**Kick-off: Roots booster pump with motor**

Our chemical and pharmaceutical customers dry solvent-wet product under vacuum. Their 250 m³/h backing pumps are too slow at low pressure. We'll build a Roots booster, complete with motor, that stands ahead of the backing pump. Plan for 300 a year. It's an upper-middle product: buyers pay for safety and uptime, but they compare prices.

**Performance**
- Swept volume of at least 1,000 m³/h on 50 Hz mains; intake 0.001 to 10 hPa.
- It starts together with the backing pump, at atmospheric pressure, and must protect itself from overload without any control.
- 400 V three-phase, switched direct on line, 10 A at most when running.

**Safety**
- The gas is solvent vapour and may ignite. Everything that holds gas must bear 16 bar.
- Nothing that wears may stand between the gas and the room.
- Surfaces stay below 200 °C in a room at 5 to 40 °C. Moving parts must not strike sparks outside.
- No oil in the gas, and no solvent in any oil. Nitrogen is on site.
- At most 80 dB(A) at one metre.

**Fit**
- Existing skids: four M10 bolts, 230 × 280 mm, centred under the ports.
- Inlet DN 150 PN 16, facing up, 385 mm above the skid. Outlet DN 100 PN 16, facing down, 25 mm above it. Some plants take the outlet sideways instead, with the same flange.
- Within 1,300 mm long, 750 mm wide and 450 mm high; below 300 kg for the plants' hoists.
- Plants must be able to swap the motor for a standard IEC flange motor without opening the process side.

We're a machine works at home with iron castings. We can't grind gear teeth, and fitters assemble by hand.

---

## What the brief loads the pump with

The ports face up and down at 385 and 25 mm, so the shafts lie level, side by side, midway at 205 mm. Condensate and dust then fall out through the outlet.

At atmospheric pressure the backing pump takes only 250 m³/h. Without relief the outlet would climb toward 1,170 / 250 = 4.7 bar. I limit the pressure difference to about 45 hPa. That costs 0.325 m³/s × 4,500 Pa = 1.5 kW. A 3 kW, 2,900 rpm motor leaves 1.5 kW for friction and duct losses, and draws 6 A.

## Choices weighed

| Question | Taken | Alternative | Why it loses |
|---|---|---|---|
| Rotor size | Ø172 × 300 | Ø140 | needs 387 mm of length even for 1,000 m³/h; the shafts then span 490 mm between bearings instead of 400, and bend 1.8 times as far under the same load |
| | | Ø215 | leaves 64 mm instead of 86 between barrel and flange face to spread the gas |
| Drive through the wall | magnets through a closed can | shaft seal | it wears, between gas and room |
| Can | zirconia, 3 mm | stainless, 1 mm | eddy currents: ½ × 1.3 MS/m × (0.5 T × 14 m/s)² × 1 mm × 0.0175 m² ≈ 0.6 kW of heat, if the field is 0.5 T |
| Overload | weighted bypass valve | pressure switch and late start | needs a control, and gives no help early in pump-down |
| Rotor timing | one gear rim adjustable on its hub | both gears keyed | a keyway 0.05 off at 15 mm radius is 0.2 off at 60 mm, of a 0.3 gap |

## Rotors that never touch

Each turn moves 2 × (23,400 − 12,200) mm² × 300 mm = 6.7 litres, or 1,170 m³/h at 2,900 rpm.

Rotors and housing are both ductile iron, but the rotors may run 100 K hotter. Cold gaps are 0.3 at tips and between lobes. Growth takes 0.10 at the tips and 0.14 between lobes. Lengthwise, a double-row ball bearing fixes each shaft at the motor end, with a 0.15 gap. At the gear end a roller bearing lets the shaft grow, and the gap is 0.6 against about 0.35 of growth. A shim under each fixed bearing's cap sets the small gap.

The rotors are shrunk onto their shafts. A cross pin keeps them in time should a hot rotor loosen.

Two gears with 58 teeth, module 2 and a 14.8° helix fill the 120 mm centres. At 32 mm width the teeth overlap 1.3 times, which quietens them. Six M8 screws in Ø10 holes let the driven rim turn ±1.6° while the lobe gaps are set.

## Keeping oil and gas apart

Each shaft passes the bearing plate through four piston rings, with a nitrogen groove between the pairs. Behind them a thrower flings oil off.

Each end cover is a sump with its level 65 mm below the shafts. A Ø150 disc dips 10 mm and throws oil at the roof. A gutter leads it to a pocket between the bearings, and two Ø5 drillings take it behind them.

## A can that must not break

Twelve magnet pairs pull through the can. At 16 bar its wall carries 1.6 × 46.5 / 3 = 25 MPa, and its flat floor, as a clamped disc, 0.75 × 1.6 × (45 / 7)² = 50 MPa. The pressure pushes on its flange with 14.7 kN; eight M6 screws at 3.5 kN each hold 28 kN.

Zirconia is brittle, so the clamp ring has a bronze collar round the magnet cup. The cup meets it after 0.8 mm, while its magnets are still 0.7 off the can, or 0.4 with tolerances. Bronze strikes no sparks from steel. The collar also guides the cup as the motor slides in.

## The bypass inside the housing

A duct runs from the outlet funnel round the rear bore, up through a Ø70 seat, to the inlet funnel. The 1.8 kg valve lifts at 17.5 N / 3,850 mm² = 45 hPa. Its 20 mm lift opens 4,400 mm², more than the seat. The side outlet opens into the same duct, and one blank fits either outlet. Under the pump, blank and bolt heads take 22 of the 25 mm.

## Pieces, materials, processes

At 300 a year casting patterns pay; dies don't.

| Pieces | Material | Process, and what it asks |
|---|---|---|
| Housing, bearing plates, covers | ductile iron | sand cast, machined; draft of 1 to 2°, rounded corners |
| Rotors | ductile iron | sand cast round three cores, lobes milled |
| Lantern; clamp ring | cast iron; bronze CuSn12 | sand cast, turned |
| Shafts, seal sleeves | 42CrMo4 | turned, ground; reliefs for the wheel; sleeves nitrided |
| Gears | 31CrMoV9 | hobbed, then nitrided, since we can't grind teeth |
| Gear hub, throwers, caps, spacers, end washer | C45 | turned |
| Magnet hub; sheath; cup | 430; 316L; S355 | turned; a milled flat for each magnet |
| Can | zirconia | pressed, fired, diamond-ground, antistatic coat |
| Valve poppet, guide pin; disc; bush | 304; PTFE; PEEK ESD | turned |
| Valve lid; side blank | ductile iron; S235 | turned |
| Gutters, splash discs; shims | DC01; S235 | laser cut; gutters bent, shims ground |
| Guard | 304 | laser cut, rolled, welded |
| Rating plate | aluminium 5052 | laser cut |

Bought: the Ex e motor, outlet thermometer, bearings, wave springs, piston rings, magnets, O-rings, sight glasses, plugs, keys, pins and screws. Thermometer and winding thermistors trip the plant's contactor.

## Order of assembly

1. Shrink rotors onto shafts; balance.
2. Dowel the drive-end plate to the housing, slide in the rotors, fit the second plate.
3. Fit sleeves, rings, throwers, springs and bearings; measure and grind the shims; fit caps and gutters.
4. Fit the gears, set the lobe gaps with feelers, tighten.
5. Fit discs, nuts and covers.
6. Fit the inner magnet rotor, can and clamp ring, then valve, blank and probe. Test for pressure and leaks.
7. Screw the guard into the lantern, bolt the lantern on, slide in the motor with its cup. Fill with oil.

## Verdict on each target

| Target | Verdict |
|---|---|
| 1,000 m³/h | met: 1,170 swept |
| Intake 0.001 to 10 hPa | to be tested with the backing pump |
| Start at atmosphere, self-protecting | to be tested; duct losses add to the 45 hPa, and must first be worked out: 920 m³/h pass the Ø70 seat at 66 m/s |
| 10 A, direct on line | 6 A, met; the start is to be tested |
| 16 bar | to be tested. The gear cover's end wall, taken as a clamped disc, sees 0.75 × 1.6 × (139 / 14)² = 118 MPa; each M10 cover screw carries 121 / 8 = 15 kN. The housing's flat walls are still to be calculated |
| No wearing seal to the room | met: only static seals |
| Below 200 °C, room at 5 to 40 °C | to be tested |
| No sparks outside | met at the coupling by the bronze collar, at the motor by a plastic fan |
| Oil and solvent apart | to be tested |
| 80 dB(A) | to be tested |
| Skid and flanges | met: Ø12 holes at 230 × 280; DN 150 at 385, DN 100 at 25 and sideways, all PN 16 |
| 1,300 × 750 × 450 mm | met: 1,147 × 643 × 400 |
| 300 kg | met: 255 planned; adding up the pieces gives about 270 |
| Motor swap | met: IEC 100 L flange, 28 × 60 shaft; the can stays shut |
| Price | not costed; castings and bought parts need quotes |

Weak spots still open:
- With every tolerance at its worst and hot rotors, I estimate only 0.01 between the lobes. Before release the gap must widen or the tolerances shrink.
- A start at 10% overvoltage may load the coupling with 60 N m. It slips near 70 cold and 63 hot, by estimate. Hot starts must prove it; if it slips, it needs longer magnets.
- Hobbed teeth run louder than ground ones. Above 80 dB(A), we must have them ground outside.
- The outlet flange hangs on thin walls that can't feed it in the mould. The first casting must be cut open, and the walls thickened if it is porous.
- The collar covers one guard screw, so the guard comes out only with the lantern, until that screw moves beyond the collar.
- Rotors and magnet groups are balanced as finished groups, which rests on the fitters; each reading must be recorded against G 2.5.

design.py (build123d, millimetres) builds the pieces and their assembly, and ends with product, the parts list, where each made piece names the folder of its shop programs. Its other words: bodies: what moves as one, the first standing still; joins: how the copies of a body hold; joints: a tree, each at 0 in the pose drawn; after: joints that move first; holds_by: the pair that keeps a setting, or hand, or load; stops: copies that meet at the end of a range; couples: gears, screws, belts and cables; order: each copy with the way it comes from, and how far; show: about six seconds of the product at work; stands: false if it is held, hung or bolted down; mounted: what a wall, door or bench holds; comes_out: pulls right out; yearly: how many are made in a year; spec: the ratings, loads, sizes and flows of such a product; lead: screwed in along its way; drives: what moves each axis; tools: tool points with their payload; harnesses: wires and cables with their ends, holds and runs, cut to length; fills: oil, gas, sand, potting or vacuum in a vessel, not drawn; tolerances: datums, sizes and fits that matter, by piece. Part 1 of 4:

FILE: design.py
"""Roots vacuum pump, 1,180 m3/h, with magnetic coupling and a 3 kW flange motor.

x runs along the shafts toward the motor, and the ports lie on the z axis. The housing is built in that frame.
What sits along a shaft is built along its own Z, which points away from the chamber, with its Y up.
"""
import collections
import functools
import math

from build123d import *


# ---- Axes
AXIS_Z = 205
CENTRES = 120
SHAFT_Y = CENTRES / 2  # the driving shaft lies at +y

# ---- Edges and fits
Chamfer = collections.namedtuple("Chamfer", "size")
BREAK, RIM_BREAK, LEAD_IN, BEVEL = Chamfer(0.5), Chamfer(0.8), Chamfer(1), Chamfer(2)
GROOVE_BREAK = Chamfer(0.3)  # on the lips of the ports' seal grooves
NOSE, NOSE_L = 0.4, 1.5  # lead-in of a pressed piece
SHOULDER_R = 2  # in turned corners
BLEND, SMALL_BLEND, CAST_EDGE = 6, 3, 2  # castings' inside corners and outside edges
LAP = 0.2  # a blend runs out this far under the face that it meets
SLIP = 0.02  # off a shaft that a hub slides on
SPIGOT_PLAY = 0.1  # off a spigot that centres a cover
FREE_PLAY = 0.2  # on a diameter that guides loosely

# ---- Threads and seals
G38 = 16.66  # ISO 228 G3/8
PITCH = {4: 0.7, 5: 0.8, 6: 1, 8: 1.25, 10: 1.5, 12: 1.75, 16: 2, 20: 2.5, G38: 1.337}
FINE = 1.5  # pitch of lock nuts, glands and sight glasses
CLEAR = {4: 4.5, 5: 5.5, 6: 6.6, 8: 9, 10: 11, 12: 14.5, 16: 18}
SINK = {6: (11, 6.5), 8: (15, 9), 10: (18, 10.6)}  # counterbore and its depth
GROOVE = {2: (2.7, 1.5), 3: (4, 2.3), 4: (5.4, 3.1)}  # width and depth for an O-ring's cord
MAIN_RING, CAN_RING, LID_RING, BLANK_RING, GLASS_RING = (300, 4), (100, 3), (88, 3), (112, 4), (42, 2)  # bore and cord
PLUG_FACE_D, PLUG_SEAL_T = 26, 1.5
PLUG_L, PORT_THREAD = 12, 14
SPOT = 0.5  # depth of a spot face in a flat cast wall

# ---- Housing
HALF_L = 150
RIM_D = 360
FLANGE_X = 132  # inner face of the end flanges, at their rims
WALL = 9
DRAFT = 1  # the flanks draw off along y, from y = 0
BARREL_R = 94
BORE_D = 172.6
RIB_X, RIB_R, RIB_ROOT, RIB_TIP, RIB_EDGE = 55, 121, 11, 9, 3.5
BAR_H = 21
FUNNEL_Y, FUNNEL_LEAN = 62, 21  # half width at the bores
FUNNEL_END, FUNNEL_PEAK = 113, {1: 190, -1: 166}  # heights from the shafts: at the flanges, and of the upper and lower ridge
FUNNEL_WALL, FUNNEL_ROOF = 15, 10
STAY_D, STAY_AT = 22, {1: (76, 108), -1: (67, 105)}  # cast across the funnels, which 16 bar would spread
PORT_X = 122  # half length of the openings into the bores
TOP_Z, OUTLET_Z = 385, 25
INLET_D, INLET_T, INLET_BORE, INLET_PCD = 285, 18, 150, 240  # DN 150 PN 16, 8 x M20
INLET_GROOVE = (162, 174, 3.4)
OUTLET_D, OUTLET_T, OUTLET_BORE, OUTLET_PCD = 220, 18, 100, 180  # DN 100 PN 16, 8 x M16
OUTLET_GROOVE = (BLANK_RING[0], BLANK_RING[0] + 2 * GROOVE[BLANK_RING[1]][0], GROOVE[BLANK_RING[1]][1])
NECK_H, NECK_BLEND, BOSS_BLEND = 48, 3.5, 4  # the necks between funnels and flanges, and the bosses beside them
NECK_W, NECK_CORNER, NECK_CUT = {1: 172, -1: 118}, {1: 55, -1: 25}, 5  # the funnel's walls cut so much off their sides
NECK_END = {1: TOP_Z - INLET_T + 3 - AXIS_Z, -1: AXIS_Z - OUTLET_Z - OUTLET_T + 3}  # inside the flanges
THROAT_Z, THROAT_L = TOP_Z - INLET_T - 4, 50  # the cone under the inlet
LEG_X, TOE_X, TOE_T = 147, 97, 15
FOOT_IN, FOOT_OUT, ARCH_Z = 95, 160, 17
LEG_H, LEG_LEAN, LEG_BLEND = 115, 13.5, 10
LEG_WRAP, STEP_BLEND = 49, 2.5  # degrees of the rim that stand proud of a leg, and the blend between them
FOOT_HOLES, FOOT_HOLE_D = (230, 280), 12
GAUGE_Y, GAUGE_Z, GAUGE_BOSS_D = -141.5, 361, 34
PROBE_Y, PROBE_Z, PROBE_BOSS_D = -108, 49, 36
GAUGE_DRILLING, PROBE_DRILLING = (28, 10, 75), (30, 10, 65)  # spot face, passage and its depth
INLET_THREAD_L, OUTLET_THREAD_L, LID_THREAD_L = 25, 21, 12  # blind threads
INLET_BOSS, OUTLET_BOSS = (42, 44), (36, 38)  # diameter and length, round the blind threads
TOWER_Y, TOWER_R, TOWER_BACK, TOWER_CORNER = 197, 70, 254, 24
TAPER_Z = (268, 289)  # the tower narrows by one wall into the duct
ELBOW_Y, ELBOW_Z = 127, 156  # centre of the duct's bend
DUCT_ENDS = (30, 20)  # y in the upper and lower funnel
SADDLE_W, SADDLE_H = 104, 60  # carries the duct on the outlet flange, and takes its blind threads
SIDE_Y, SIDE_Z, SIDE_T, SIDE_BORE = 266, 115, 22, 97  # side outlet, DN 100 PN 16
BLANK_T = 12  # under the bottom outlet its bolts' heads clear the floor by 3
COVER_PCD = 332
DOWEL_Y, DOWEL_UP, DRIFT_D = 166.5, 24.5, 6  # the dowels are driven out through the smaller holes behind them
DOWEL_D, DOWEL_L, DOWEL_IN, DOWEL_PRESS = 8, 40, 10.5, 0.012  # m6; shut in between the floor of its seat and the cover
DIAMOND = (6, 12)  # the second dowel is relieved to a rhombus of these diagonals
PLATE_SCREW_ANGLE = 30

LID_W, LID_T, LID_CROWN, LID_SCREWS = 102, 13, 2, 82
LID_SPIGOT, TOWER_BORE = 10, 84
DECK_Z, ROOF_Z = (262, 277), 364
SEAT_BORE, SEAT_Z = 70, 274
FACING_T, FACING_SPIGOT_D, FACING_SPIGOT_L = 4, 30, 8  # the PTFE disc under the poppet
CLIP_T, CLIP_D, CLIP_GROOVE_D, CLIP_GROOVE_W = 1.5, 35, 28.6, 1.6  # its circlip, DIN 471
CLIP_AT = FACING_T + FREE_PLAY
VALVE_PLATE_D, VALVE_PLATE_T, VALVE_CONE, VALVE_D, VALVE_LIFT = 78, 6, 3, 62, 20  # its weight opens it at 45 hPa
PIN_D, PIN_L, PIN_THREAD, PIN_THREAD_L = 16, 62, 10, 16.5
PIN_STUD_L, PIN_NECK_D, PIN_NECK_L = 14, 7.6, 2.5
PIN_FLATS, PIN_FLATS_L, PIN_ROOM_D, VENT_D = 13, 8, 18, 3
BUSH_D, BUSH_L, BUFFER_D, BUFFER_T = 22, 40, 34, 3
PIN_PLAY, BUSH_PLAY = 0.3, 0.1
BARB, BARB_L, BARB_PLAY, SLIT_W = 0.5, 3, 0.5, 4  # the slit lets the bush snap in, and grow when hot
BUSH_ROOM = BUSH_L + 2
VALVE_Z = SEAT_Z + FACING_T
VALVE_H = TOP_Z - LID_SPIGOT - VALVE_LIFT - BUFFER_T - VALVE_Z
BARB_GROOVE = (BUSH_D + 2 * BARB + BARB_PLAY, VALVE_H - BUSH_L - 2 * BARB_PLAY, VALVE_H - BUSH_L + BARB_L + BARB_PLAY)  # diameter, from, to

# ---- Rotors; stations on the shafts are counted from the chamber's end
TIP_D, LOBE_GAP = 172, 0.3  # all gaps are cold ones; the rotors may run 100 K hotter than the housing
FIXED_GAP, FLOATING_GAP = 0.15, 0.6  # at the rotors' ends
WAIST_X = CENTRES - TIP_D / 2 - LOBE_GAP
LOBE_HOLE_D, LOBE_HOLE_AT = 44, 55
ROTOR_BORE = {1: 45, -1: 44}  # at the drive and the gear end: both seats enter together
ROTOR_PRESS, ROTOR_SEAT_L = 0.06, 70  # shrunk on at 220 C
COLLAR_D, COLLAR_L = 49, 14
CROSS_PIN_D, CROSS_PIN_L, CROSS_SLOT = 6, 60, (6.05, 66, 2.5)  # keeps a hot rotor in time
SLEEVE_BORE, SEAL_BORE = 38, 50
RING_AT, RING_W, RING_BORE = (3.5, 8, 20, 24.5), 2, 46  # piston rings
RING_PLAY, RING_FLOOR_D, LAND_D, GAS_GROOVE_W = 1, 45, 49.6, 5  # the seal sleeve's grooves; their play takes the shaft's growth
THROWER_D, THROWER_ROOM, ABUT_D = 62, 65, 44
THROWER_AT, THROWER_EDGE, THROWER_ROOT = 2, 1, 3  # its blade
JOURNAL_D, BEARING_D, BEARING_AT = 35, 72, 38
FIXED_W, FLOATING_W = 27, 23  # 3207 at the drive end, with 0.03 of end play at most, and NU 2207 at the gears
BEARING_MID, FIXED_END, FLOATING_END = BEARING_AT + FLOATING_W / 2, BEARING_AT + FIXED_W, BEARING_AT + FLOATING_W
SPRING_D, SPRING_BORE, SPRING_T, SPRING_WAVES = 71, 64, 0.8, 6  # holds each outer ring against its cap with 470 N
SPRING_ROOM, SPRING_FREE = 2.5, 3.3
SEAT_AT = BEARING_AT - SPRING_ROOM
SHIM_BORE, SHIM_T = BEARING_D + FREE_PLAY, 4  # under the fixed bearings' caps; it is ground to suit, within 0.4, to set the fixed gap
END_D, NUT_D, NUT_T = 30, 45, 9  # lock nut KMK 6
NUT_OVERHANG, RUN_OUT_D, RUN_OUT_W = 1, 27.7, 3  # the thread beyond the nut, and its run-out groove
JOURNAL_PRESS, GEAR_PRESS = 0.01, 0.02  # in the bearings' inner rings, and in the gears' hubs
WAIST_D, UNDERCUT_W, UNDERCUT = 43, 2, 0.3  # the shafts' reliefs
CENTRE_D = 8  # 60 degree centre holes
SPACER_L, DISC_D, DISC_T, DISC_BORE, DISC_HOLE_D = 18, 150, 2, END_D + FREE_PLAY, 8

# ---- Timing gears
TEETH, MODULE, PRESSURE_ANGLE, BACKLASH, GEAR_W = 58, 2, 20, 0.1, 32
HELIX = math.degrees(math.acos(TEETH * MODULE / CENTRES))
GEAR_D, GEAR_HOLE_D = CENTRES + 2 * MODULE, 10
HUB_BACK, HUB_FRONT = 30, 6  # hub on either side of the teeth
PILOT_D, GEAR_PCD, HUB_FLANGE_D, HUB_FLANGE_T = 50, 72, 90, 12
PILOT_PLAY = 0.01
GEAR_AT = FLOATING_END + HUB_BACK
GEAR_DISC_AT = GEAR_AT + GEAR_W + HUB_FRONT
DRIVE_DISC_AT = FIXED_END + SPACER_L
KEY_W, KEY_H, KEY_L, KEY_SUNK, KEYWAY, KEYWAY_R = 8, 7, 40, 4, 3.3, 0.5  # DIN 6885
GEAR_KEY_AT = GEAR_AT + 2

# ---- Bearing plates
PLATE_T = 30
WEB_T, REGISTER_D, REGISTER_W, REGISTER_H = 28, 290, 8, 4
BOSS_D, BOSS_H, BOSS_DRAFT = 106, 63, 2
CAP_D, CAP_BORE, CAP_T, CAP_PCD, CAP_THREAD_L = 102, 63, 6, 88, 16
CAP_SPIGOT = BOSS_H - FLOATING_END
BRIDGE_W, BRIDGE_TOP = 56, 64  # joins the bosses above the shafts, and holds the oil pocket
POCKET_TIP, POCKET_FLOOR, POCKET_R = 48, 39, 4  # a vee of 90 degrees
FEED_D, FEED_AT, FEED_TILT, FEED_L = 5, 43.5, 10, 46  # drilled from the pocket's flanks to the back of each bearing
GUTTER_W, GUTTER_H, GUTTER_T, GUTTER_BEND, GUTTER_FALL = 30, 12, 2, 2, 5  # it falls by so many degrees toward the pocket
DRIVE_GUTTER_L, GEAR_GUTTER_L = 36, 80  # each reaches beyond its splash disc
TAB_W, TAB_H, TAB_CORNER, TAB_SCREWS, TAB_UP = 52, 14, 3, 38, 51  # the gutter's foot, which shuts the pocket's front
TAB_THREAD_L = 10
RETURN_W, RETURN_R = 8, 45  # oil return under each bearing
RING_LEAD = 2  # 30 degree lead-in for the piston rings
GAS_PORT_R = 178
GAS_DRILLING = (PLUG_FACE_D, 10, 96)  # spot face, passage and its depth

# ---- Covers; stations are counted from the bearing plate
COVER_X = HALF_L + PLATE_T
COVER_T, COVER_R, COVER_DRAFT, COVER_EDGE = 20, 152, 1.5, 4
COVER_WALL, END_WALL, CORE_DRAFT = 10, 14, 2  # for 16 bar
GEAR_COVER_L, GEAR_STEP, GEAR_FLATS = 147, 73, (100, 105)
DRIVE_COVER_L, DRIVE_STEP, DRIVE_FLATS = 113, 92, (131, 96)
PAD_R, PAD_W, OIL_PORT_R = 157, 36, 154.5
GEAR_FILL_AT, DRIVE_FILL_AT = 54, 40
DRAIN_R, DRAIN_BOSS_D = 129, 32
OIL_LEVEL = -65  # from the shafts
GLASS_THREAD, GLASS_AF, GLASS_CORNERS, GLASS_WINDOW, GLASS_FACE_D = 42, 50, 55, 32, 59
GLASS_HEX_H, GLASS_RIM_D, GLASS_H, GLASS_MOUTH = 9, 46, 12, 4
GLASS_THREAD_L, PANE_D, PANE_SPAN = 12, 36, (-2, 6)
DRIVE_GLASS_Y = -97
COVER_EARTH_Y, DRIVE_JACK_ANGLE, KEY_HOLE_D = -82, 125, 19
CLAMP_THREAD_L, LANTERN_THREAD_L, EARTH_THREAD_L = 12, 19, 13  # blind threads in the drive cover
THREAD_BOSS_D, THREAD_BOSS_OVER = 24, 11  # the bosses round them, and beyond their ends
LANTERN_PAD_ARC = (-128, 77)  # between these angles the lantern's pad stands clear of the cup
LANTERN_BOSS_AT = DRIVE_COVER_L - LANTERN_THREAD_L - THREAD_BOSS_OVER
RATING_PLATE, RATING_CORNER, RATING_RIVETS, RATING_UP = (106, 53, 0.8), 1, (100, 47), 23
RIVET_D, RIVET_L, RIVET_CLEAR = 2, 4, 2.4
LABEL_AT, LABEL_SIDE = (76, 126), 48

# ---- Magnetic coupling; stations are counted from the drive cover's face
LANTERN_X = COVER_X + DRIVE_COVER_L
RECESS_D, RECESS, CAN_BOSS_T = 166, 3, 23
CAN_BORE, CAN_D, CAN_L, CAN_FLANGE_D, CAN_FLANGE_T = 90, 96, 99, 120, 8
CAN_FLOOR_T, CAN_CORNER, CAN_INNER_CORNER = 7, 6, 3
GASKET_T = 1
CLAMP_D, CLAMP_BORE, CLAMP_TOP, CLAMP_PCD = 155, 101, 17, 144
CLAMP_FOOT = 0.5 - RECESS  # clear of the cover, so that the screws' whole pull lies on the can's flange
CLAMP_FLOOR = CAN_FLANGE_T + GASKET_T - 2 * RECESS
GUIDE_D, GUIDE_BORE, GUIDE_END, GUIDE_LEAD = 132, 125.6, 108, (2, 6)  # the clamp ring's collar round the cup, and its lead-in
POLES, MAGNET_L, MAGNET_AT = 12, 60, 24  # they stay in step through a start direct on line
INNER_R, OUTER_R = 43, 49.5  # the faces that the two rows of magnets turn to the can
HUB_FLATS, CUP_FLATS, CUP_CORNER = 70, 108, 6  # each magnet lies on a flat of its own, which sets its pitch and takes its torque
INNER_W, OUTER_W = 18.6, 25.5  # the magnets fill their flats, and stand 0.1 to 0.2 apart
STUB_D, STUB_AT, STUB_L, STUB_THREAD_L, NECK_D = 24, 5, 50, 18, 28  # the driving shaft's end
MAGNET_HUB_D, SCREW_WELL_D, GLUE_GAP = 42, 56, 0.2
CHEEK, END_WASHER_D, END_WASHER_T = 4, 34, 7
SHEATH_D, SHEATH_BORE, SHEATH_PLAY = 88, 86.4, 0.08
CUP_D, CUP_FLOOR, CUP_HUB_D, CUP_BORE = 124, 103, 52, 103
CUP_FLOOR_T = 45  # its inertia evens out the motor's torque at switch-on
CUP_WELL_D, CUP_WELL_L = 12, (CUP_D - CUP_HUB_D) / 2  # one leads to the set screw, and one opposite keeps the balance

# ---- Lantern and guard
LANTERN_L, LANTERN_FOOT, LANTERN_HEAD = 168, 18, 15
LANTERN_BORE, STRUT_W, STRUT_R = 176, 39, 101
FOOT_BORE, LANTERN_SPIGOT, SCREW_PAD_D, SCREW_PAD_H = 156, 2.5, 22, 3
EARTH_R, EARTH_DOWN = 114, 3
LUG_T, LUG_L, LUG_SWING = 0.8, 24, 15  # the earth lead's ring terminals
GUARD_T, GUARD_L, GUARD_HOLE, GUARD_PITCH, GUARD_ROWS, GUARD_AROUND = 1.5, 144, 10, 11, 12, 26  # by ISO 13857, holes to 10 keep fingers from the cup, 25 away
GUARD_AT, GUARD_SCREWS, GUARD_D = 14, (45, 125), 175.6
GUARD_TOP_ROW, GUARD_PLAIN = 147, 10  # it is left plain for so many degrees beside seam and screws
GUARD_SAG = 0.1  # of the rolled sheet, under a screw's head

# ---- Motor, IEC 100 L, flange B5; stations are counted from the flange's face
MOTOR_X = LANTERN_X + LANTERN_L
B5_D, B5_T, B5_PCD, B5_SPIGOT, B5_SPIGOT_H = 250, 10, 215, 180, 4
B5_PLAY = 0.12  # the lantern's recess is E8
MOTOR_SHAFT_D, MOTOR_SHAFT_L, MOTOR_JOURNAL = 28, 60, 35
CAGE_D, CAGE_SPAN, AIR_GAP = 92, (85, 205), 0.4  # the motor's rotor
FAN_AT, FAN_L, FAN_D, FAN_HUB_D, FAN_BLADES = 281, 32, 160, 44, 7
FRAME_R, FIN_FROM, FIN_T, FIN_PITCH, TOP_FIN_PITCH = 82, 44, 4, 16, 17.5
COWL_AT, COWL_L, COWL_W, COWL_H, COWL_CORNER = 257, 68, 102, 97, (83, 79)
CANOPY_AT, CANOPY_L, CANOPY_POSTS = 336, 11, 120
BOX_AT, BOX_L, BOX_W, BOX_FOOT, BOX_TOP, BOX_RIM = 105, 130, 100, 98, 138, 4.5
BOX_SCREWS = (BOX_W - 8, BOX_L - 8)
GLAND_AT, GLAND_UP = 74, 115
MOTOR_GLAND, PROBE_GLAND = (25, 27, 25), (20, 23, 25)  # thread, flats, length
STRIP_UP, STRIP_OUT, STRIP_W = 48, 92, 13  # flat strip between the fins
NOTCH_OUT, NOTCH_END = 84, 148  # the fin above it is cut back beside the plate
EYE_AT, EYE_UP, EYE_D, EYE_BORE = 212, 115, 45, 25  # lifting eye, DIN 580 M10

# ---- Temperature probe; stations are counted from the housing's spot face
STEM_D, STEM_IN = 9, 98
HEAD_AT, HEAD_SEAM, HEAD_D, PROBE_L = 144, 180, 88, 247
HINGE_OUT, HINGE_AT, HINGE_PIN_D = 50, 183, 3
SPOUT_OUT, SPOUT_DOWN, SPOUT_AT = 55, 27, 162
CAP_SWING = 100


# ---------------------------------------------------------------- Features that many pieces share

UP = (Align.CENTER, Align.CENTER, Align.MIN)
DOWN = (Align.CENTER, Align.CENTER, Align.MAX)


def slope(degrees):
    return math.tan(math.radians(degrees))


def polar(r, degrees):
    return r * math.cos(math.radians(degrees)), r * math.sin(math.radians(degrees))


def bolt_circle(pcd, count, start=None):
    """Places on a circle; they straddle the axes unless a start angle is given."""
    start = 180 / count if start is None else start
    return [Pos(*polar(pcd / 2, start + k * 360 / count)) for k in range(count)]


def outline(points, plane=Plane.XZ):
    """A sketch through corners (u, v). A third item is the corner's radius, or its Chamfer."""
    with BuildSketch(plane) as sketch:
        Polygon(*[p[:2] for p in points], align=None)
        for u, v, edge in (p for p in points if len(p) == 3):
            corner = sketch.vertices().sort_by_distance((u, v, 0))[0]
            if isinstance(edge, Chamfer):
                chamfer(corner, edge.size)
            else:
                fillet(corner, edge)
    return sketch.sketch


def mirrored(half):
    """The corners of an outline that is the same on both sides of u = 0."""
    return half + [(-p[0], *p[1:]) for p in reversed(half)]


def turn(*points, mode=Mode.ADD):
    """Revolves a half section of (radius, z) about Z."""
    revolve(outline(points), Axis.Z, mode=mode)


def disc(d, z0, z1, mode=Mode.ADD):
    with Locations((0, 0, z0)):
        Cylinder(d / 2, z1 - z0, align=UP, mode=mode)


def bore(d, z0, z1):
    disc(d, z0, z1, Mode.SUBTRACT)


def tube(d, inside, z0, z1, *edge, mode=Mode.ADD):
    """A ring; edge is the Chamfer of its four corners."""
    turn(*[(across / 2, z, *edge) for across, z in ((inside, z0), (d, z0), (d, z1), (inside, z1))], mode=mode)


def bore_mouth(r, z, edge, way=1):
    """The corners of a bore's chamfer: at its lower end (way 1) or its upper one (-1)."""
    return [(r + edge.size, z), (r, z + way * edge.size)][::way]


def chamfered_bore(d, z0, z1, edge):
    turn((0, z0), *bore_mouth(d / 2, z0, edge), *bore_mouth(d / 2, z1, edge, -1), (0, z1), mode=Mode.SUBTRACT)


def sharp(edge, part):
    """Whether two faces meet at an angle along this edge."""
    middle = edge.position_at(0.5)
    normals = [f.normal_at(middle) for f in part.faces() if edge in f.edges()]
    return len(normals) == 2 and normals[0].dot(normals[1]) < 0.95


def faces_on(part, place):
    """The flat faces that lie in the plane of a place, the largest last."""
    plane = Plane(place)
    return part.faces().filter_by(plane).filter_by(lambda face: plane.contains(face.center(), 0.01)).sort_by(SortBy.AREA)


def inside_corners(part):
    """The edges along which two faces meet in a sharp hollow."""
    sides = collections.defaultdict(list)
    for face in part.faces():
        for edge in face.edges():
            sides[edge].append((face.normal_at(edge @ 0.5), edge % 0.5))
    return ShapeList(edge for edge, ((a, run), *other) in sides.items() for b, _ in other if a.cross(b).dot(run) < 0 and a.dot(b) < 0.95)


@functools.cache
def revolved(*points):
    with BuildPart() as tool:
        turn(*points)
    return tool.part


def blind_hole(d, depth):
    """A drilled hole down from each current place, ending in the drill's point."""
    add(revolved((0, 0), (d / 2, 0), (d / 2, -depth), (0, -depth - 0.3 * d)), mode=Mode.SUBTRACT)


def blind_thread(d, depth):
    """A thread down from each current place, in a hole drilled two pitches deeper."""
    core, floor = (d - PITCH[d]) / 2, depth + 2 * PITCH[d]
    add(revolved((0, 0), (d / 2, 0), (d / 2, -depth), (core, -depth), (core, -floor), (0, -floor - 0.6 * core)), mode=Mode.SUBTRACT)


def sunk_hole(d, depth):
    """Clearance and counterbore for a socket screw, down from each current place."""
    bore(CLEAR[d], -depth, 0)
    bore(SINK[d][0], -SINK[d][1], 5)


def break_mouth(d):
    """Breaks the edge of a hole of that diameter, at each current place."""
    r, size = d / 2, BREAK.size
    add(revolved((0, -2 * size), (r - size, -2 * size), (r + 2 * size, size), (0, size)), mode=Mode.SUBTRACT)


def break_rim(d, arc=(0, 360)):
    """Breaks the edge of a rim of that diameter between two angles, at each current place."""
    r, size = d / 2, BREAK.size
    section = outline([(r - 2 * size, size), (r + size, size), (r + size, -2 * size)], Plane.XZ.rotated((0, 0, arc[0])))
    add(revolve(section, Axis.Z, arc[1] - arc[0], mode=Mode.PRIVATE), mode=Mode.SUBTRACT)


def ring_groove(ring):
    """An O-ring's groove, down from each current place. Vacuum draws the ring against the inner wall."""
    r, (width, depth) = ring[0] / 2, GROOVE[ring[1]]
    add(revolved((r, 0), (r + width, 0), (r + width, -depth), (r, -depth)), mode=Mode.SUBTRACT)


def plug_port(face=PLUG_FACE_D, passage=0, reach=0):
    """An ISO 228 G3/8 port with its spot face, down from each current place: through a wall, or with a passage behind it."""
    bore(face, 0, 6)
    if passage:
        blind_thread(G38, PORT_THREAD)
        bore(passage, -reach, 0)
    else:
        bore(G38, -PORT_THREAD - 3, 0)


@functools.cache
def hexagon(flats, z0, z1):
    """A hexagon with chamfered corners, which lie on X."""
    r, edge = flats / 2, 0.05 * flats
    with BuildPart() as head:
        with BuildSketch(Plane.XY.offset(z0)):
            RegularPolygon(r, 6, major_radius=False)
        extrude(amount=z1 - z0)
        turn((0, z0), (1.2 * r, z0), (1.2 * r, z1 - 1.4 * edge), (0.96 * r, z1), (0, z1), mode=Mode.INTERSECT)
    return head.part


def key_seat(d, at):
    """A DIN 6885 seat on the +Y side of a shaft."""
    with BuildSketch(Plane.ZX.offset(d / 2 - KEY_SUNK)) as seat:
        with Locations((at, 0)):
            SlotOverall(KEY_L, KEY_W)
    extrude(seat.sketch, KEY_H, mode=Mode.SUBTRACT)


def keyed_bore(d, z0, z1):
    """A hub's bore with lead-ins and a DIN 6885 keyway on its +Y side."""
    chamfered_bore(d, z0, z1, BREAK)
    with BuildSketch(Plane.XY.offset(z0)) as keyway:
        RectangleRounded(KEY_W, d / 2 + KEYWAY, KEYWAY_R, align=(Align.CENTER, Align.MIN))
    extrude(keyway.sketch, z1 - z0, mode=Mode.SUBTRACT)


def frame(origin, x_dir, z_dir):
    return Plane(origin, x_dir, z_dir).location


def toward_motor(x, y=0, z=AXIS_Z):
    return frame((x, y, z), (0, 1, 0), (1, 0, 0))


def toward_gears(x, y=0, z=AXIS_Z):
    return frame((-x, y, z), (0, -1, 0), (-1, 0, 0))


def along(z):
    return Pos(0, 0, z)


DRIVE_END, GEAR_END = ENDS = toward_motor(HALF_L), toward_gears(HALF_L)
INLET = along(TOP_Z)
OUTLET = frame((0, 0, OUTLET_Z), (-1, 0, 0), (0, 0, -1))
SIDE_OUTLET = frame((0, SIDE_Y, SIDE_Z), (-1, 0, 0), (0, 1, 0))
GAUGE_PORT = frame((0, GAUGE_Y, GAUGE_Z), (1, 0, 0), (0, -1, 0))
PROBE_PORT = frame((0, PROBE_Y, PROBE_Z), (1, 0, 0), (0, -1, 0))
TOWER_TOP, SOLES = Pos(0, TOWER_Y, TOP_Z), Rot(180, 0, 0)
SHAFTS = [Pos(SHAFT_Y, 0), Pos(-SHAFT_Y, 0)]
COVER_HOLES = bolt_circle(COVER_PCD, 8)
PLATE_HOLES = bolt_circle(COVER_PCD, 2, PLATE_SCREW_ANGLE)
DOWELS = [Pos(side * DOWEL_Y, DOWEL_UP) for side in (1, -1)]
INLET_HOLES, OUTLET_HOLES = bolt_circle(INLET_PCD, 8), bolt_circle(OUTLET_PCD, 8)
LID_HOLES = GridLocations(LID_SCREWS, LID_SCREWS, 2, 2).local_locations
CAP_HOLES, GEAR_HOLES = bolt_circle(CAP_PCD, 4), bolt_circle(GEAR_PCD, 6, 0)
CLAMP_HOLES, B5_HOLES = bolt_circle(CLAMP_PCD, 8), bolt_circle(B5_PCD, 4)
GEAR_JACKS, DRIVE_JACKS = (bolt_circle(COVER_PCD, 2, angle) for angle in (0, DRIVE_JACK_ANGLE))  # threads for jacking a cover off
KEY_HOLES = COVER_HOLES[::7]  # these two screws go in through the lantern's pad
RIVET_HOLES = GridLocations(*RATING_RIVETS, 2, 2).local_locations
RATING_SEAT = Pos(0, RATING_UP, GEAR_COVER_L)
RETURN_ENDS = [Pos(0, RETURN_W / 2 - r) for r in (RETURN_R, THROWER_ROOM / 2)]
CAP_RETURNS = bolt_circle(2 * RETURN_R - RETURN_W, len(CAP_HOLES), 0)  # one meets the oil return, however the cap is put on
FEED_X = (SHAFT_Y - POCKET_TIP) / 2
FEEDS = [Pos(side * FEED_X, POCKET_TIP + FEED_X, FEED_AT) * Rot(0, 0, side * 45) * Rot(FEED_TILT - 90, 0, 0) for side in (1, -1)]
TAB_HOLES = [Pos(side * TAB_SCREWS / 2, TAB_UP) for side in (1, -1)]
LANTERN_SEAT = SHAFTS[0] * along(DRIVE_COVER_L)
COVER_EARTH, LANTERN_EARTH = Pos(COVER_EARTH_Y, 0, DRIVE_COVER_L), Pos(-EARTH_R, -EARTH_DOWN, LANTERN_L)
DISC_HOLES = bolt_circle(DISC_D - 2 * DISC_HOLE_D, 12, 0)
CROSS_WAY = Rot(0, 0, 45)  # between lobe and waist
CROSS_PIN = CROSS_WAY * frame((0, 0, HALF_L - COLLAR_L / 2), (1, 0, 0), (0, 1, 0))
POPPET_VENT = frame((VALVE_D / 2, 0, VALVE_H - PIN_L + VENT_D), (0, 1, 0), (1, 0, 0))
GAS_PORTS = [frame((side * GAS_PORT_R, 0, PLATE_T / 2), (0, 1, 0), (side, 0, 0)) for side in (1, -1)]
GEAR_OIL_PORTS = [frame((0, OIL_PORT_R, GEAR_FILL_AT), (1, 0, 0), (0, 1, 0)), Pos(0, -DRAIN_R, GEAR_STEP - SPOT)]
DRIVE_OIL_PORTS = [frame((0, side * OIL_PORT_R, DRIVE_FILL_AT), (1, 0, 0), (0, side, 0)) for side in (1, -1)]
GEAR_GLASS, DRIVE_GLASS = Pos(0, OIL_LEVEL, GEAR_COVER_L - SPOT), Pos(DRIVE_GLASS_Y, OIL_LEVEL, DRIVE_COVER_L)
GUARD_HOLES = [frame((0, -LANTERN_BORE / 2, z), (1, 0, 0), (0, 1, 0)) for z in GUARD_SCREWS]
GUARD_SEAT = Pos(0, (GUARD_D - LANTERN_BORE) / 2)  # it lies on the bottom strut


# ---------------------------------------------------------------- Housing

def tower_plan(inset, z, front):
    """The bypass tower seen from above: a round back with a flat, and straight sides that run forward to y = front."""
    r = TOWER_R - inset
    with BuildSketch(Plane.XY.offset(z)) as plan:
        with Locations((0, TOWER_Y)):
            Circle(r)
            Rectangle(2 * r, TOWER_Y - front, align=(Align.CENTER, Align.MAX))
        with Locations((0, TOWER_BACK - inset)):
            Rectangle(2 * r, r, align=(Align.CENTER, Align.MIN), mode=Mode.SUBTRACT)
        fillet(plan.vertices().group_by(Axis.Y)[-1], TOWER_CORNER - inset)
    return plan.sketch


def bypass(inset, top):
    """Tower, taper, duct and elbow, from the inlet funnel round the rear bore to the outlet funnel."""
    front = DUCT_ENDS[0] + inset
    bend = Axis((0, ELBOW_Y, ELBOW_Z), (-1, 0, 0))
    with BuildPart() as duct:
        extrude(tower_plan(inset, TAPER_Z[1], front), top - TAPER_Z[1])
        loft([tower_plan(inset + WALL, TAPER_Z[0], front), tower_plan(inset, TAPER_Z[1], front)], ruled=True)
        extrude(tower_plan(inset + WALL, ELBOW_Z, front), TAPER_Z[0] - ELBOW_Z)
        elbow = tower_plan(inset + WALL, ELBOW_Z, ELBOW_Y)
        revolve(elbow, bend, 90)
        extrude(elbow.rotate(bend, 90), ELBOW_Y - DUCT_ENDS[1], dir=(0, -1, 0))
    return duct.part


def funnel_width(side, height):
    """Half the width of the funnel above (side 1) or below (-1) the bores. The upper one's walls lean outward."""
    return FUNNEL_Y + slope(FUNNEL_LEAN) * (side > 0) * max(height - BARREL_R, -10)


def gable(side, half_x, inset):
    """A quarter of that funnel, under its sloping roof."""
    peak = FUNNEL_PEAK[side]
    pitch = (peak - FUNNEL_END) / FLANGE_X
    ridge = peak - inset * math.hypot(1, pitch)
    corners = [(half_x, 0), (half_x, ridge - pitch * half_x), (0, ridge), (0, 0)]
    extrude(outline([(x, AXIS_Z + side * z) for x, z in corners]), HALF_L, dir=Vector(0, 1, -side * slope(DRAFT)).normalized())


def funnel_walls(side, inset, top):
    """Cuts that quarter back to its wall, and off at the height top."""
    wall = [(funnel_width(side, z) - inset, z) for z in (0, BARREL_R - 10, top)] + [(0, top), (0, 0)]
    extrude(outline([(y, AXIS_Z + side * z) for y, z in wall], Plane.YZ), HALF_L, dir=(1, 0, 0), mode=Mode.INTERSECT)


def eaves(part, half_x):
    """The sloping edges along that quarter's wall."""
    return [e for e in part.edges() if 1 < e.center().X < half_x - 1 and e.center().Y > 1 and abs(e.tangent_at().Z) > 0.1 and sharp(e, part)]


def funnel(side):
    """The outside of a funnel, blended into the neck under its flange."""
    top, half_x = NECK_END[side], FLANGE_X + 1
    with BuildPart() as block:
        gable(side, half_x, 0)
        with BuildSketch(Plane((0, 0, AXIS_Z + side * top), (1, 0, 0), (0, 0, side))):
            RectangleRounded(NECK_W[side], 2 * (funnel_width(side, top) + NECK_CUT), NECK_CORNER[side])
        extrude(amount=-NECK_H, taper=FUNNEL_LEAN * (side > 0))
        funnel_walls(side, 0, top)
        fillet(inside_corners(block.part), BLEND)
        fillet(eaves(block.part, half_x), BLEND)
        mirror(about=Plane.XZ)
        mirror(about=Plane.YZ)
    return block.part


def funnel_room(side):
    with BuildPart() as room:
        gable(side, PORT_X, FUNNEL_ROOF)
        funnel_walls(side, FUNNEL_WALL, THROAT_Z - AXIS_Z)
        fillet(eaves(room.part, PORT_X), BLEND)
        end = room.faces().sort_by(Axis.X)[-1]
        fillet([e for e in end.edges() if e.center().Y > 1 and abs(e.center().Z - AXIS_Z) > 1], SMALL_BLEND)
        mirror(about=Plane.XZ)
        mirror(about=Plane.YZ)
    return room.part


def flange_side(*section):
    """All that lies behind this section (x, z) in the housing's front half, drafted from y = 0. Its x holds at the rim."""
    face = Pos(-slope(DRAFT) * RIM_D / 2, 0) * outline(section)
    return extrude(face, RIM_D, dir=Vector(slope(DRAFT), -1, 0).normalized(), mode=Mode.PRIVATE)


def leg():
    """The front leg at the drive end, with its toe."""
    top, haunch = FOOT_OUT - slope(LEG_LEAN) * (LEG_H - TOE_T), ARCH_Z / 2
    with BuildPart() as part:
        with BuildSketch(Plane.YZ) as side:
            add(outline([(0, LEG_H), (-top, LEG_H), (-FOOT_OUT, TOE_T, LEG_BLEND), (-FOOT_OUT, 0), (-FOOT_IN, 0), (-FOOT_IN, haunch, LEG_BLEND),
                         (haunch - FOOT_IN, ARCH_Z, LEG_BLEND), (0, ARCH_Z)], Plane.XY))
            with Locations((0, AXIS_Z)):
                Circle(RIM_D / 2 - LAP)
            fillet(side.vertices().filter_by_position(Axis.Y, LEG_H / 2, LEG_H), LEG_BLEND)
        extrude(amount=LEG_X)
        add(flange_side((TOE_X, 0), (TOE_X, TOE_T, SMALL_BLEND), (FLANGE_X, TOE_T, BLEND), (FLANGE_X, LEG_H), (RIM_D, LEG_H), (RIM_D, 0)), mode=Mode.INTERSECT)
        fillet([e for e in part.edges().filter_by_position(Axis.Z, 1, LEG_H - 1) if e.center().Y < -top and sharp(e, part.part)], CAST_EDGE)
        with BuildPart(mode=Mode.SUBTRACT):  # the toe ends at the arch
            add(flange_side((0, 0), (FLANGE_X, 0), (FLANGE_X, LEG_H), (0, LEG_H)))
            Box(RIM_D, 2 * FOOT_IN, RIM_D, mode=Mode.INTERSECT)
    return part.part


def end_flange():
    """The front half of the round flange at the drive end, on its leg."""
    with BuildPart() as flange:
        with Locations(DRIVE_END):
            disc(RIM_D, TOE_X - HALF_L, 0)
        add(flange_side((FLANGE_X, 0), (FLANGE_X, 2 * AXIS_Z), (RIM_D, 2 * AXIS_Z), (RIM_D, 0)), mode=Mode.INTERSECT)
        add(leg())
        x, z = LEG_X - LAP, AXIS_Z - RIM_D / 2 + LAP
        blend = [(x - 1, z + 1), (HALF_L - LAP, z + 1), (HALF_L - LAP, z), (x, z, STEP_BLEND), (x, z - SMALL_BLEND), (x - 1, z - SMALL_BLEND)]
        revolve(outline(blend), Axis((0, 0, AXIS_Z), (-1, 0, 0)), LEG_WRAP)
    return flange.part


def hoop_rib():
    """One rib round the front bore, about x = 0."""
    with BuildPart() as rib:
        root, tip = BARREL_R - 4, RIB_TIP / 2
        section = [(-RIB_ROOT / 2, root), (RIB_ROOT / 2, root), (tip, RIB_R, RIB_EDGE), (-tip, RIB_R, RIB_EDGE)]
        revolve(outline(section, Plane((0, -SHAFT_Y, AXIS_Z), (1, 0, 0), (0, -1, 0))), Axis((0, -SHAFT_Y, AXIS_Z), (1, 0, 0)), 180)
    return rib.part


def level_bar(start):
    """The bar from a rib or the duct, at x = start, to the drive end's flange; it is blended into both and into the barrel."""
    h, rib = BAR_H / 2, start - LAP
    with BuildPart() as bar:
        with BuildSketch(Plane((RIB_X, -SHAFT_Y, AXIS_Z), (0, 1, 0), (1, 0, 0))) as root:
            Circle(BARREL_R - LAP)
            Rectangle(RIB_R + 1, BAR_H, align=(Align.MAX, Align.CENTER))
            fillet(root.vertices().group_by(Axis.X)[1], BLEND)
        extrude(amount=FLANGE_X + 1 - RIB_X)
        half = [(RIB_X, h + BLEND), (rib, h + BLEND), (rib, h, BLEND - 1), (FLANGE_X + LAP, h, BLEND - 1), (FLANGE_X + LAP, h + BLEND), (FLANGE_X + 1, h + BLEND)]
        face = half + [(p[0], -p[1], *p[2:]) for p in reversed(half)]
        extrude(outline(face, Plane((0, -SHAFT_Y, AXIS_Z), (1, 0, 0), (0, -1, 0))), RIB_R + 1)
        with Locations(toward_motor(0)):
            disc(RIM_D, 0, HALF_L, Mode.INTERSECT)
    return bar.part


def round_rim(flange, r):
    """Rounds the cast edge of a flange's rim, behind its face at z = 0."""
    fillet([e for e in flange.edges() if -OUTLET_BORE < (e @ 0.5).Z < -WALL and math.hypot((e @ 0.5).X, (e @ 0.5).Y) > r - LAP and sharp(e, flange)], CAST_EDGE)


def port_flange(d, t, boss_d, boss_at, saddle=0):
    """A port's flange, face up at z = 0. Below it a boss runs toward -y, and a saddle of that width toward +y; both end flush with the rim."""
    r, rise = d / 2, slope(DRAFT) * d / 2
    with BuildPart() as flange:
        extrude(outline([(-d, 0), (-d, rise - t), (0, -rise - t, 500), (d, rise - t), (d, 0)], Plane.YZ), d, both=True)
        with BuildSketch(Plane.XZ.offset(r + 2)):
            with Locations((0, -boss_at)):
                Circle(boss_d / 2)
                Rectangle(boss_d, boss_at - 1, align=(Align.CENTER, Align.MIN))
        extrude(amount=OUTLET_BORE / 2 - r)
        fillet(flange.edges(Select.NEW).filter_by(lambda e: abs(e.center().X) > 1), BOSS_BLEND)
        if saddle:
            extrude(outline(mirrored([(saddle / 2, -1), (saddle / 2, -SADDLE_H, BLEND)]), Plane.XZ.offset(-r - 2)), r - DUCT_ENDS[1], dir=(0, -1, 0))
            fillet(flange.edges(Select.NEW).filter_by(lambda e: abs(e.center().X) > 1), BOSS_BLEND)
        turn((0, 0), (r, 0, RIM_BREAK), (r, -d), (0, -d), mode=Mode.INTERSECT)
        if saddle:
            round_rim(flange.part, r)
    return flange.part


def side_flange():
    """The side outlet, face up at z = 0. Its neck runs on to the rim, between flange and duct, and takes the blind threads."""
    r, neck = OUTLET_D / 2, SIDE_BORE + 2 * WALL
    with BuildPart() as flange:
        disc(2 * RIM_D, -SIDE_T, 0)
        with BuildSketch():
            SlotCenterPoint((0, r / 2), (0, r), neck)
        extrude(amount=ELBOW_Y - SIDE_Y)
        fillet(flange.edges(Select.NEW), BLEND)
        disc(OUTLET_D, -SIDE_Y, 0, Mode.INTERSECT)
        round_rim(flange.part, r)
    return flange.part


def thread_boss(d, length):
    """A drafted boss round a blind thread, down from z = 0."""
    return revolved((0, 0), (d / 2, 0), (d / 2 - 1, -length, BLEND), (0, -length))


# Flange threads that lie over the bypass are blind, and end in bosses.
BLIND_INLET = [INLET * p for p in INLET_HOLES[1:3]]
BLIND_OUTLET = [face * p for face in (OUTLET, SIDE_OUTLET) for p in OUTLET_HOLES[1:3]]

# The end flanges' holes, and the places where those beside the barrel come out on the drafted backs
END_HOLES = ((COVER_HOLES, 10), (PLATE_HOLES, 8), (DOWELS, DRIFT_D))
END_EXITS = [([end * p * Rot(180, 0, 0) * along(HALF_L - FLANGE_X + slope(DRAFT) * (RIM_D / 2 - abs(p.position.X)))
               for end in ENDS for p in holes if abs(p.position.X) > CENTRES], d) for holes, d in END_HOLES]
HOUSING_MOUTHS = [([INLET], INLET_BORE), ([OUTLET], OUTLET_BORE), ([SIDE_OUTLET], SIDE_BORE), ([TOWER_TOP], TOWER_BORE), *END_EXITS,
                  ([INLET * p for p in INLET_HOLES], 20), ([port * p for port in (OUTLET, SIDE_OUTLET) for p in OUTLET_HOLES], 16)]


@functools.cache
def housing_body():
    """The casting's outside."""
    with BuildPart() as body:
        # barrel, funnels, end flanges and ribs
        with BuildSketch(Plane(toward_motor(0))):
            SlotCenterToCenter(CENTRES, 2 * BARREL_R)
        extrude(amount=FLANGE_X + 1, both=True)
        add([funnel(side) for side in (1, -1)])
        fillet(body.edges(Select.NEW).filter_by(Axis.X), BLEND)
        split(bisect_by=Plane.XZ)
        flange = end_flange()
        add([flange, flange.mirror(Plane.YZ)])
        fillet([e for e in body.edges(Select.NEW) if e.center().Y < -1], BLEND - 1)
        mirror(about=Plane.XZ)
        with Locations((RIB_X, 0), (-RIB_X, 0)):
            add(hoop_rib())
        fillet(body.edges(Select.NEW), BLEND - 1)
        with BuildSketch(Plane(toward_motor(0))):  # the ribs end flush with the flanges
            Rectangle(2 * RIM_D, RIB_R)
            Circle(RIM_D / 2, mode=Mode.SUBTRACT)
        extrude(amount=HALF_L, both=True, mode=Mode.SUBTRACT)
        # ports and bypass
        add(OUTLET * port_flange(OUTLET_D, OUTLET_T, PROBE_BOSS_D, PROBE_Z - OUTLET_Z, SADDLE_W))
        fillet(body.edges(Select.NEW), NECK_BLEND)
        add(INLET * port_flange(INLET_D, INLET_T, GAUGE_BOSS_D, TOP_Z - GAUGE_Z))
        fillet(body.edges(Select.NEW).filter_by_position(Axis.Z, 0, TOP_Z - INLET_T / 2), NECK_BLEND)
        add(bypass(0, TOP_Z))
        fillet(body.edges(Select.NEW).filter_by_position(Axis.Z, 0, TOP_Z - 1), SMALL_BLEND)
        add(SIDE_OUTLET * side_flange())
        fillet(body.edges(Select.NEW), SMALL_BLEND)
        # level bars
        for bar in (level_bar(RIB_X + RIB_TIP / 2), level_bar(TOWER_R - WALL).mirror(Plane.XZ)):
            add([bar, bar.mirror(Plane.YZ)])
    return body.part


@functools.cache
def housing_room():
    """The cored gas passages, without the two bores."""
    with BuildPart() as room:
        add(bypass(WALL, ROOF_Z))
        with Locations(SIDE_OUTLET):
            disc(SIDE_BORE, ELBOW_Y - SIDE_Y, 0)
        with Locations(toward_motor(0, SHAFT_Y)):  # the wall of the rear bore
            bore(2 * BARREL_R, -HALF_L, HALF_L)
        with Locations((0, TOWER_Y, DECK_Z[0])):  # the deck that carries the valve seat
            Box(2 * TOWER_R, 2 * TOWER_Y, DECK_Z[1] - DECK_Z[0], align=UP, mode=Mode.SUBTRACT)
        level = [e for f in room.faces().filter_by(Plane.XY) if round(f.center().Z) in (*DECK_Z, ROOF_Z) for e in f.edges()]
        round_bore = [e for e in room.edges().filter_by(GeomType.CIRCLE) if round(e.radius) == BARREL_R]
        fillet(level + round_bore, SMALL_BLEND)
        with Locations((0, TOWER_Y)):
            disc(SEAT_BORE, DECK_Z[0], TOP_Z)
        add([funnel_room(side) for side in (1, -1)])
        r, foot = INLET_BORE / 2, THROAT_Z - THROAT_L
        turn((0, foot), (r - THROAT_L * slope(FUNNEL_LEAN), foot), (r, THROAT_Z), (r, TOP_Z), (0, TOP_Z))
        disc(OUTLET_BORE, OUTLET_Z, SIDE_Z)
        with Locations([(end * x, 0, AXIS_Z + side * z) for side, (x, z) in STAY_AT.items() for end in (1, -1)]):
            Cylinder(STAY_D / 2, 2 * FUNNEL_Y, rotation=(90, 0, 0), mode=Mode.SUBTRACT)
        fillet(room.edges(Select.NEW), SMALL_BLEND)
        for places, boss in ((BLIND_INLET, INLET_BOSS), (BLIND_OUTLET, OUTLET_BOSS)):
            with Locations(places):
                add(thread_boss(*boss), mode=Mode.SUBTRACT)
            fillet(room.edges(Select.NEW), CAST_EDGE)
    return room.part

def make_housing():
    with BuildPart() as housing:
        add(housing_body())
        add(housing_room(), mode=Mode.SUBTRACT)
        # chamber and end flanges
        with Locations([toward_motor(0) * p for p in SHAFTS]):
            bore(BORE_D, -HALF_L, HALF_L)
        for holes, d in END_HOLES:
            with Locations([end * p for end in ENDS for p in holes]):
                bore(d, FLANGE_X - HALF_L - 3, 0)
        with Locations([end * p for end in ENDS for p in DOWELS]):
            bore(DOWEL_D, -DOWEL_IN, 0)
        # inlet
        inner, outer, depth = INLET_GROOVE
        turn((inner / 2, TOP_Z), (outer / 2, TOP_Z), (outer / 2, TOP_Z - depth), (inner / 2, TOP_Z - depth), mode=Mode.SUBTRACT)
        with Locations(INLET_HOLES[3:] + INLET_HOLES[:1]):
            bore(20, TOP_Z - INLET_T - 3, TOP_Z)
        with Locations(BLIND_INLET):
            blind_thread(20, INLET_THREAD_L)
        # outlets
        with Locations([face * p for face in (OUTLET, SIDE_OUTLET) for p in OUTLET_HOLES[3:] + OUTLET_HOLES[:1]]):
            bore(16, -SIDE_T - 1, 0)
        with Locations(BLIND_OUTLET):
            blind_thread(16, OUTLET_THREAD_L)
        with Locations(OUTLET, SIDE_OUTLET):
            ring_groove(BLANK_RING)
        # valve tower
        with Locations((0, TOWER_Y)):
            bore(TOWER_BORE, SEAT_Z, TOP_Z)  # its floor is the valve's seat
        with Locations([TOWER_TOP * p for p in LID_HOLES]):
            blind_thread(6, LID_THREAD_L)
        with Locations(GAUGE_PORT):
            plug_port(*GAUGE_DRILLING)
        with Locations(PROBE_PORT):
            plug_port(*PROBE_DRILLING)
        with GridLocations(*FOOT_HOLES, 2, 2):
            bore(FOOT_HOLE_D, 0, TOE_T + 1)
        # edges that a hand or a seal meets; the chamber's stay square, since they close the rotors' pockets
        tower = faces_on(housing.part, TOWER_TOP)[-1].outer_wire().edges().filter_by_position(Axis.Y, INLET_D / 2, SIDE_Y)
        chamfer(tower + [e for sole in faces_on(housing.part, SOLES) for e in sole.edges()], BREAK.size)
        for places, d in ((ENDS, RIM_D), ([SIDE_OUTLET], OUTLET_D)):
            with Locations(*places):
                break_rim(d)
        for places, d in HOUSING_MOUTHS:
            with Locations(places):
                break_mouth(d)
        lips = INLET_GROOVE[:2] + OUTLET_GROOVE[:2]
        rings = [e for port in (INLET, OUTLET, SIDE_OUTLET) for e in faces_on(housing.part, port).edges().filter_by(GeomType.CIRCLE)]
        chamfer([e for e in rings if any(math.isclose(2 * e.radius, d) for d in lips)], GROOVE_BREAK.size)
    return housing.part


def make_side_blank():
    """Blank flange DN 100 PN 16; it fits either outlet."""
    with BuildPart() as blank:
        r = OUTLET_D / 2
        turn((0, 0), (r, 0, LEAD_IN), (r, BLANK_T, BEVEL), (0, BLANK_T))
        with Locations(OUTLET_HOLES):
            bore(CLEAR[16], 0, BLANK_T)
    return blank.part


# ---------------------------------------------------------------- Overflow valve

def crown_height(r):
    """The height of the lid's domed top, that far from its axis."""
    return LID_T + LID_CROWN * (1 - (r / TOWER_R) ** 2)


LID_SCREW_R = LID_SCREWS / math.sqrt(2)
LID_MOUTHS = [Rot(0, 0, angle) * Pos(0, -LID_SCREW_R, crown_height(LID_SCREW_R)) for angle in range(45, 360, 90)]


def make_valve_lid():
    with BuildPart() as lid:
        with BuildSketch(Plane.XZ):
            with BuildLine():
                crown = TangentArc((0, LID_T + LID_CROWN), (TOWER_R, LID_T), tangent=(1, 0))
                Polyline(crown @ 1, (TOWER_R, 0), (0, 0), crown @ 0)
            make_face()
        revolve(axis=Axis.Z)
        Box(3 * TOWER_R, LID_W, 4 * LID_T, mode=Mode.INTERSECT)
        r = (TOWER_BORE - SPIGOT_PLAY) / 2
        turn((0, 0), (r, 0), (r, -LID_SPIGOT, LEAD_IN), (0, -LID_SPIGOT))
        with Locations(Rot(180, 0, 0)):
            ring_groove(LID_RING)
        with Locations(along(-LID_SPIGOT) * Rot(180, 0, 0)):
            blind_thread(PIN_THREAD, PIN_THREAD_L)
        with Locations([along(LID_T) * p for p in LID_HOLES]):
            sunk_hole(6, LID_T)
        with Locations(LID_MOUTHS):
            break_mouth(SINK[6][0])
        top, seat = lid.faces().filter_by(GeomType.SPHERE)[0], faces_on(lid.part, Pos())[-1]
        chamfer(top.outer_wire().edges() + seat.outer_wire().edges(), BREAK.size)
    return lid.part


def make_guide_pin():
    """Its shoulder lies at z = 0, under the lid."""
    r, neck, stud = (PIN_D - PIN_PLAY) / 2, PIN_NECK_D / 2, PIN_THREAD / 2
    with BuildPart() as pin:
        turn((0, -PIN_L), (r, -PIN_L, LEAD_IN), (r, 0), (neck, 0), (neck, PIN_NECK_L), (stud, PIN_NECK_L), (stud, PIN_STUD_L, LEAD_IN), (0, PIN_STUD_L))
        with GridLocations(PIN_FLATS + PIN_D, 0, 2, 1):  # spanner flats
            Box(PIN_D, PIN_D, PIN_FLATS_L, align=DOWN, mode=Mode.SUBTRACT)
    return pin.part


def make_valve_poppet():
    """z = 0 bears on its PTFE disc."""
    plate, r, bush, spigot, floor = VALVE_PLATE_D / 2, VALVE_D / 2, BUSH_D / 2, FACING_SPIGOT_D / 2, VALVE_H - BUSH_ROOM
    with BuildPart() as poppet:
        turn((0, -FACING_SPIGOT_L), (spigot, -FACING_SPIGOT_L, BREAK), (spigot, 0), (plate, 0, BREAK), (plate, VALVE_PLATE_T),
             (r, VALVE_PLATE_T + VALVE_CONE, SHOULDER_R), (r, VALVE_H, LEAD_IN), (0, VALVE_H))
        tube(CLIP_D, CLIP_GROOVE_D, -CLIP_AT - CLIP_GROOVE_W, -CLIP_AT, mode=Mode.SUBTRACT)
        with Locations(along(VALVE_H)):
            blind_hole(PIN_ROOM_D, PIN_L)
        turn((0, floor), (bush, floor), (bush, VALVE_H - NOSE_L), (bush + NOSE, VALVE_H), (0, VALVE_H), mode=Mode.SUBTRACT)
        bore(*BARB_GROOVE)
        with Locations(POPPET_VENT):  # drains the room under the pin
            bore(VENT_D, -r, 1)
    return poppet.part


def make_valve_bush():
    """Guides the poppet, in which its barb holds it; its flange is the buffer that meets the lid."""
    a, r, buffer, barb = PIN_D / 2, (BUSH_D - BUSH_PLAY) / 2, BUFFER_D / 2, BARB_L - BUSH_L
    with BuildPart() as bush:
        turn((a, -BUSH_L), (r - NOSE, -BUSH_L), (r + BARB, barb - 1), (r + BARB, barb), (r, barb), (r, 0), (buffer, 0), (buffer, BUFFER_T), (a, BUFFER_T, LEAD_IN))
        Box(SLIT_W, BUFFER_D, 2 * BUSH_ROOM, align=(Align.CENTER, Align.MIN, Align.CENTER), mode=Mode.SUBTRACT)
    return bush.part


def make_valve_disc():
    """Hangs loosely under the poppet, so that it can grow and finds the seat."""
    return plain_ring(VALVE_PLATE_D, FACING_SPIGOT_D + 0.5, FACING_T, BREAK)


def make_circlip():
    with BuildPart() as clip:
        with BuildSketch():
            Circle(CLIP_D / 2)
            with Locations((0, CLIP_D / 2 - 1)):
                RectangleRounded(12, 5.5, 2)
                with GridLocations(7, 0, 2, 1):
                    Circle(1, mode=Mode.SUBTRACT)
                Rectangle(2, 8, mode=Mode.SUBTRACT)
            Circle(CLIP_GROOVE_D / 2, mode=Mode.SUBTRACT)
        extrude(amount=CLIP_T)
    return clip.part


# ---------------------------------------------------------------- Rotors and shafts

def lobe_profile():
    """Two round lobes along Y that meet the pitch circle at 45 degrees; each waist is the path that the mate's lobe sweeps."""
    pitch, tip = CENTRES / 2, (TIP_D + LOBE_GAP) / 2
    centre = (tip ** 2 - pitch ** 2) / (2 * tip - math.sqrt(2) * pitch)
    waist = []
    for angle in range(-45, 46, 3):
        lobe = Vector(polar(CENTRES, angle)) - Vector(polar(centre, 2 * angle))
        waist.append(lobe + (Vector(polar(pitch, angle)) - lobe).normalized() * (tip - centre + LOBE_GAP / 2))
    with BuildSketch() as profile:
        with BuildLine():
            for side in (1, -1):
                Spline([p * side for p in waist])
                ThreePointArc(waist[-1] * side, (0, side * TIP_D / 2), waist[0] * -side)
        make_face()
    return profile.sketch
